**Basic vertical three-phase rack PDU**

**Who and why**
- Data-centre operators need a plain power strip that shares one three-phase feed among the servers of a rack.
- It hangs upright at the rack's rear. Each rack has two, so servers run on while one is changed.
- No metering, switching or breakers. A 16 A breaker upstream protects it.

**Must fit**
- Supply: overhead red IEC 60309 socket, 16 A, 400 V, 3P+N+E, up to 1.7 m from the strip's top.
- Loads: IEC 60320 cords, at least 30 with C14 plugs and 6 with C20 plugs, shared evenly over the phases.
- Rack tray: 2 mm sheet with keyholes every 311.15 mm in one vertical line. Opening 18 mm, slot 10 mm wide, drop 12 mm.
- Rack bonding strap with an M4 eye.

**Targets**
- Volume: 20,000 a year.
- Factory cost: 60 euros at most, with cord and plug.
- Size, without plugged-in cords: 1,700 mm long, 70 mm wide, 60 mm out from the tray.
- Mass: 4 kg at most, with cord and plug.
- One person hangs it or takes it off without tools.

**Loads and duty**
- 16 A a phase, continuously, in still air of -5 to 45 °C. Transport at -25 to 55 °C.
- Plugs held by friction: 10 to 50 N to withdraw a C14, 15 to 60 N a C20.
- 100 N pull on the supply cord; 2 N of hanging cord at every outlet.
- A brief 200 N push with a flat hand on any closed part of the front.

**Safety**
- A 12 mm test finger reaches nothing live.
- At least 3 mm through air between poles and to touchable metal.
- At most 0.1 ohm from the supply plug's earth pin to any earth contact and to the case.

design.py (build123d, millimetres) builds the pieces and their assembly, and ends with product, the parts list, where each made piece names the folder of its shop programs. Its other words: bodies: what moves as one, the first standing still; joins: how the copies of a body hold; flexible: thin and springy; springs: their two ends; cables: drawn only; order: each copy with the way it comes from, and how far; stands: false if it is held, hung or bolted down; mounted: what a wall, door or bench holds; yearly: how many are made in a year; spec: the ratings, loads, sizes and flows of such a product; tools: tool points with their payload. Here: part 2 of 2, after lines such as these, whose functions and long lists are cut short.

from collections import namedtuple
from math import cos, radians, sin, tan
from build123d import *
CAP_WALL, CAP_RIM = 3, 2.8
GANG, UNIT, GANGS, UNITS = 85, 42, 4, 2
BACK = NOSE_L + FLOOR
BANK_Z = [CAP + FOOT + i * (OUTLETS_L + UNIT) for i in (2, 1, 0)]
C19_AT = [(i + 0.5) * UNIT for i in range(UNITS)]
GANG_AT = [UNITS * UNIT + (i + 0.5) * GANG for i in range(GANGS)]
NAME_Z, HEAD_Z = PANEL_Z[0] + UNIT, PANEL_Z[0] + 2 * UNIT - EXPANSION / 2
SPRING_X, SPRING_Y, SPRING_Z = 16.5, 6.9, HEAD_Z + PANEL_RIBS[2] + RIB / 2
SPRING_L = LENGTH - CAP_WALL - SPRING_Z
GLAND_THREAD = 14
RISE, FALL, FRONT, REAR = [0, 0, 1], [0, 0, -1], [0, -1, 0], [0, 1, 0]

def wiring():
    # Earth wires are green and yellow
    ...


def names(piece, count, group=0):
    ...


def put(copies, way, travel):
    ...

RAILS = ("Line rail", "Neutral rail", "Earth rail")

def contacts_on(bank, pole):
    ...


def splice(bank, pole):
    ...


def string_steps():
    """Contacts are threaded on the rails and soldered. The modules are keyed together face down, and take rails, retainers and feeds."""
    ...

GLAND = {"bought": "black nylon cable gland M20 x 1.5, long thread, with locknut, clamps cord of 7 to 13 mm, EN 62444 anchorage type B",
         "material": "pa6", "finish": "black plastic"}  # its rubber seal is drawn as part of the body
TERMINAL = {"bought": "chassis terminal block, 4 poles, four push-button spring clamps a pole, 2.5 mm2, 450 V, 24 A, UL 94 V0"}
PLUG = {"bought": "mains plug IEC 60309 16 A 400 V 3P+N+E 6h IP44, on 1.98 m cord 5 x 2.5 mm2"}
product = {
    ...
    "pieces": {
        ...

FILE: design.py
        "Terminal strip housing": {**TERMINAL, "material": "PA6 V0", "finish": "white plastic", "grams": 11},
        "Terminal strip clamps": {**TERMINAL, "material": "copper, tinned", "finish": "tin", "grams": 10},  # their springs are left out
        "Cable gland body": {**GLAND, "grams": 9.6, "threads": [{"male": True, "d": 20, "pitch": 1.5, "from": [0, 0, 0], "to": [0, 0, -GLAND_THREAD]}]},
        "Cable gland dome nut": {**GLAND, "grams": 4.2},
        "Cable gland locknut": {**GLAND, "grams": 2, "threads": [{"male": False, "d": 20, "pitch": 1.5, "from": [0, 0, -CAP_WALL], "to": [0, 0, -CAP_WALL - 6]}]},
        "Plug body": {**PLUG, "material": "pa6", "finish": "#dc3020 plastic", "grams": 95},
        "Plug nut": {**PLUG, "material": "pa6", "finish": "#929fb0 plastic", "grams": 20},
        "Plug pins": {**PLUG, "material": "brass", "finish": "nickel", "grams": 33},
    },
    "bodies": {"frame": ["Housing-1"]},
    "joins": [
        *[[copy, f"{name}-{b + 1}", "solder"] for b in range(3) for p, name in enumerate(RAILS) for copy in contacts_on(b, p)],
        *[[splice(b, p)[0], f"{name}-{b + 1}", "crimp"] for b in range(3) for p, name in enumerate(RAILS)],
        *[[*pair, "snap"] for pair in zip(names("C13 retainer", 3 * GANGS), names("C13 gang", 3 * GANGS))],
        *[[*pair, "snap"] for pair in zip(names("C19 retainer", 3 * UNITS), names("C19 outlet", 3 * UNITS))],
        *[[copy, "Housing-1", "press"] for copy in (*names("Clinch nut", 3), *names("Standoff", 2), "Earth stud-1")],
        *[[copy, "Housing-1", "glue"] for copy in ("Liner-1", "Rating label-1", "Warning label-1")],  # self-adhesive
    ],
    "springs": [{"copy": copy, "from": ["frame", [x, SPRING_Y, SPRING_Z]], "to": ["frame", [x, SPRING_Y, SPRING_Z + SPRING_L]]}
                for copy, x in zip(names("Stack spring", 2), (-SPRING_X, SPRING_X))],
    "cables": wiring(),
    "order": [
        {"put": ["Housing-1"]},
        put(names("Clinch nut", 3), FRONT, 50),
        put(["Earth stud-1", *names("Standoff", 2)], REAR, 20),
        put(["Liner-1"], FRONT, 50),
        put([*names("Peg spacer", 2), "Toothed washer-1"], REAR, 15),
        put(names("Peg", 2), REAR, 15),
        put([*names("Peg screw", 2), "Earth screw-1"], REAR, 20),
        *string_steps(),
        put(["@string"], FALL, NAME_Z),
        put(["Bottom cap-1"], FALL, 20),
        put(names("Cap screw", 4), FALL, 20),
        {"group": "cord entry", "steps": [{"put": ["Top cap-1"]}, put(["Cable gland locknut-1", *names("Stack spring", 2)], FALL, 25),
                                          put(["Cable gland body-1", "Cable gland dome nut-1"], RISE, 20)]},
        # All wires are joined in place through the open front, while the top cap waits further up the cord
        *[put([copy], FRONT, 50) for copy in ("Toothed washer-2", "Earth lug-1", "Earth nut-1", "Earth lug-4", "Earth lug-3", "Earth lug-2",
                                              "Toothed washer-3", "Earth nut-2")],
        put(["Terminal strip housing-1", "Terminal strip clamps-1"], FRONT, 50),
        put(names("Strip screw", 2), FRONT, 50),
        {"group": "head cover", "steps": [{"put": ["Name panel-1"]}, put(["Head panel-1"], REAR, 15)]},
        put(["@head cover"], RISE, 3 * UNIT),
        put(["@cord entry"], RISE, 25),
        put(names("Cap screw", 4, 1), RISE, 20),
        put(["Plug body-1", "Plug nut-1", "Plug pins-1"], FALL, 40),  # it comes wired on the cord, whose free end goes through the gland
        put(["Rating label-1", "Warning label-1"], REAR, 10),
    ],
    "stands": False,
    # The rack holds the pegs. The plug hangs on its cord until the room's socket holds it
    "mounted": [*names("Peg", 2), "Plug body-1"],
    "spec": {
        "grams": 3080,
        "watts": 11000,  # VA passed on to the loads; its own loss is about 10 W
        "volts": 400, "phases": 3, "ip": 20, "celsius": [-5, 45],  # it has no breaker: the supply's 16 A breaker protects it
        "mates": [["C13 gang-1", "C13"], ["C19 outlet-1", "C19"], ["Plug body-1", "IEC 60309 16"]],
        # Only its weight keeps it in the keyholes, and a 100 N pull on the cord exceeds that: the catch against lifting is still to be added.
        # A bonding strap, where one is fitted, takes a screwdriver
        "swap": {"pull": RISE, "grip": "Housing-1", "tools": False},
        "amps": {"Line rail-1": 16, "Neutral rail-1": 16, "C13 contact-1": 10, "C19 contact-1": 16},
        "live": {"Terminal strip clamps-1": 400, **{copy: 230 for b in range(3) for copy in (f"Line rail-{b + 1}", splice(b, 0)[0], *contacts_on(b, 0))}},
        # The cord's pull, the stack's weight and preload with cords hanging on it, and the hardest pull of a plug
        "loads": [{"on": "Cable gland body-1", "newtons": 100, "way": RISE},
                  {"on": "Bottom cap-1", "newtons": 150, "way": FALL},
                  {"on": "C19 outlet-1", "newtons": 60, "way": FRONT, "at": [0, BACK, BANK_Z[0] + C19_AT[0]]},
                  {"on": "C13 gang-1", "newtons": 50, "way": FRONT, "at": [0, BACK, BANK_Z[0] + GANG_AT[0]]}],
    },
}
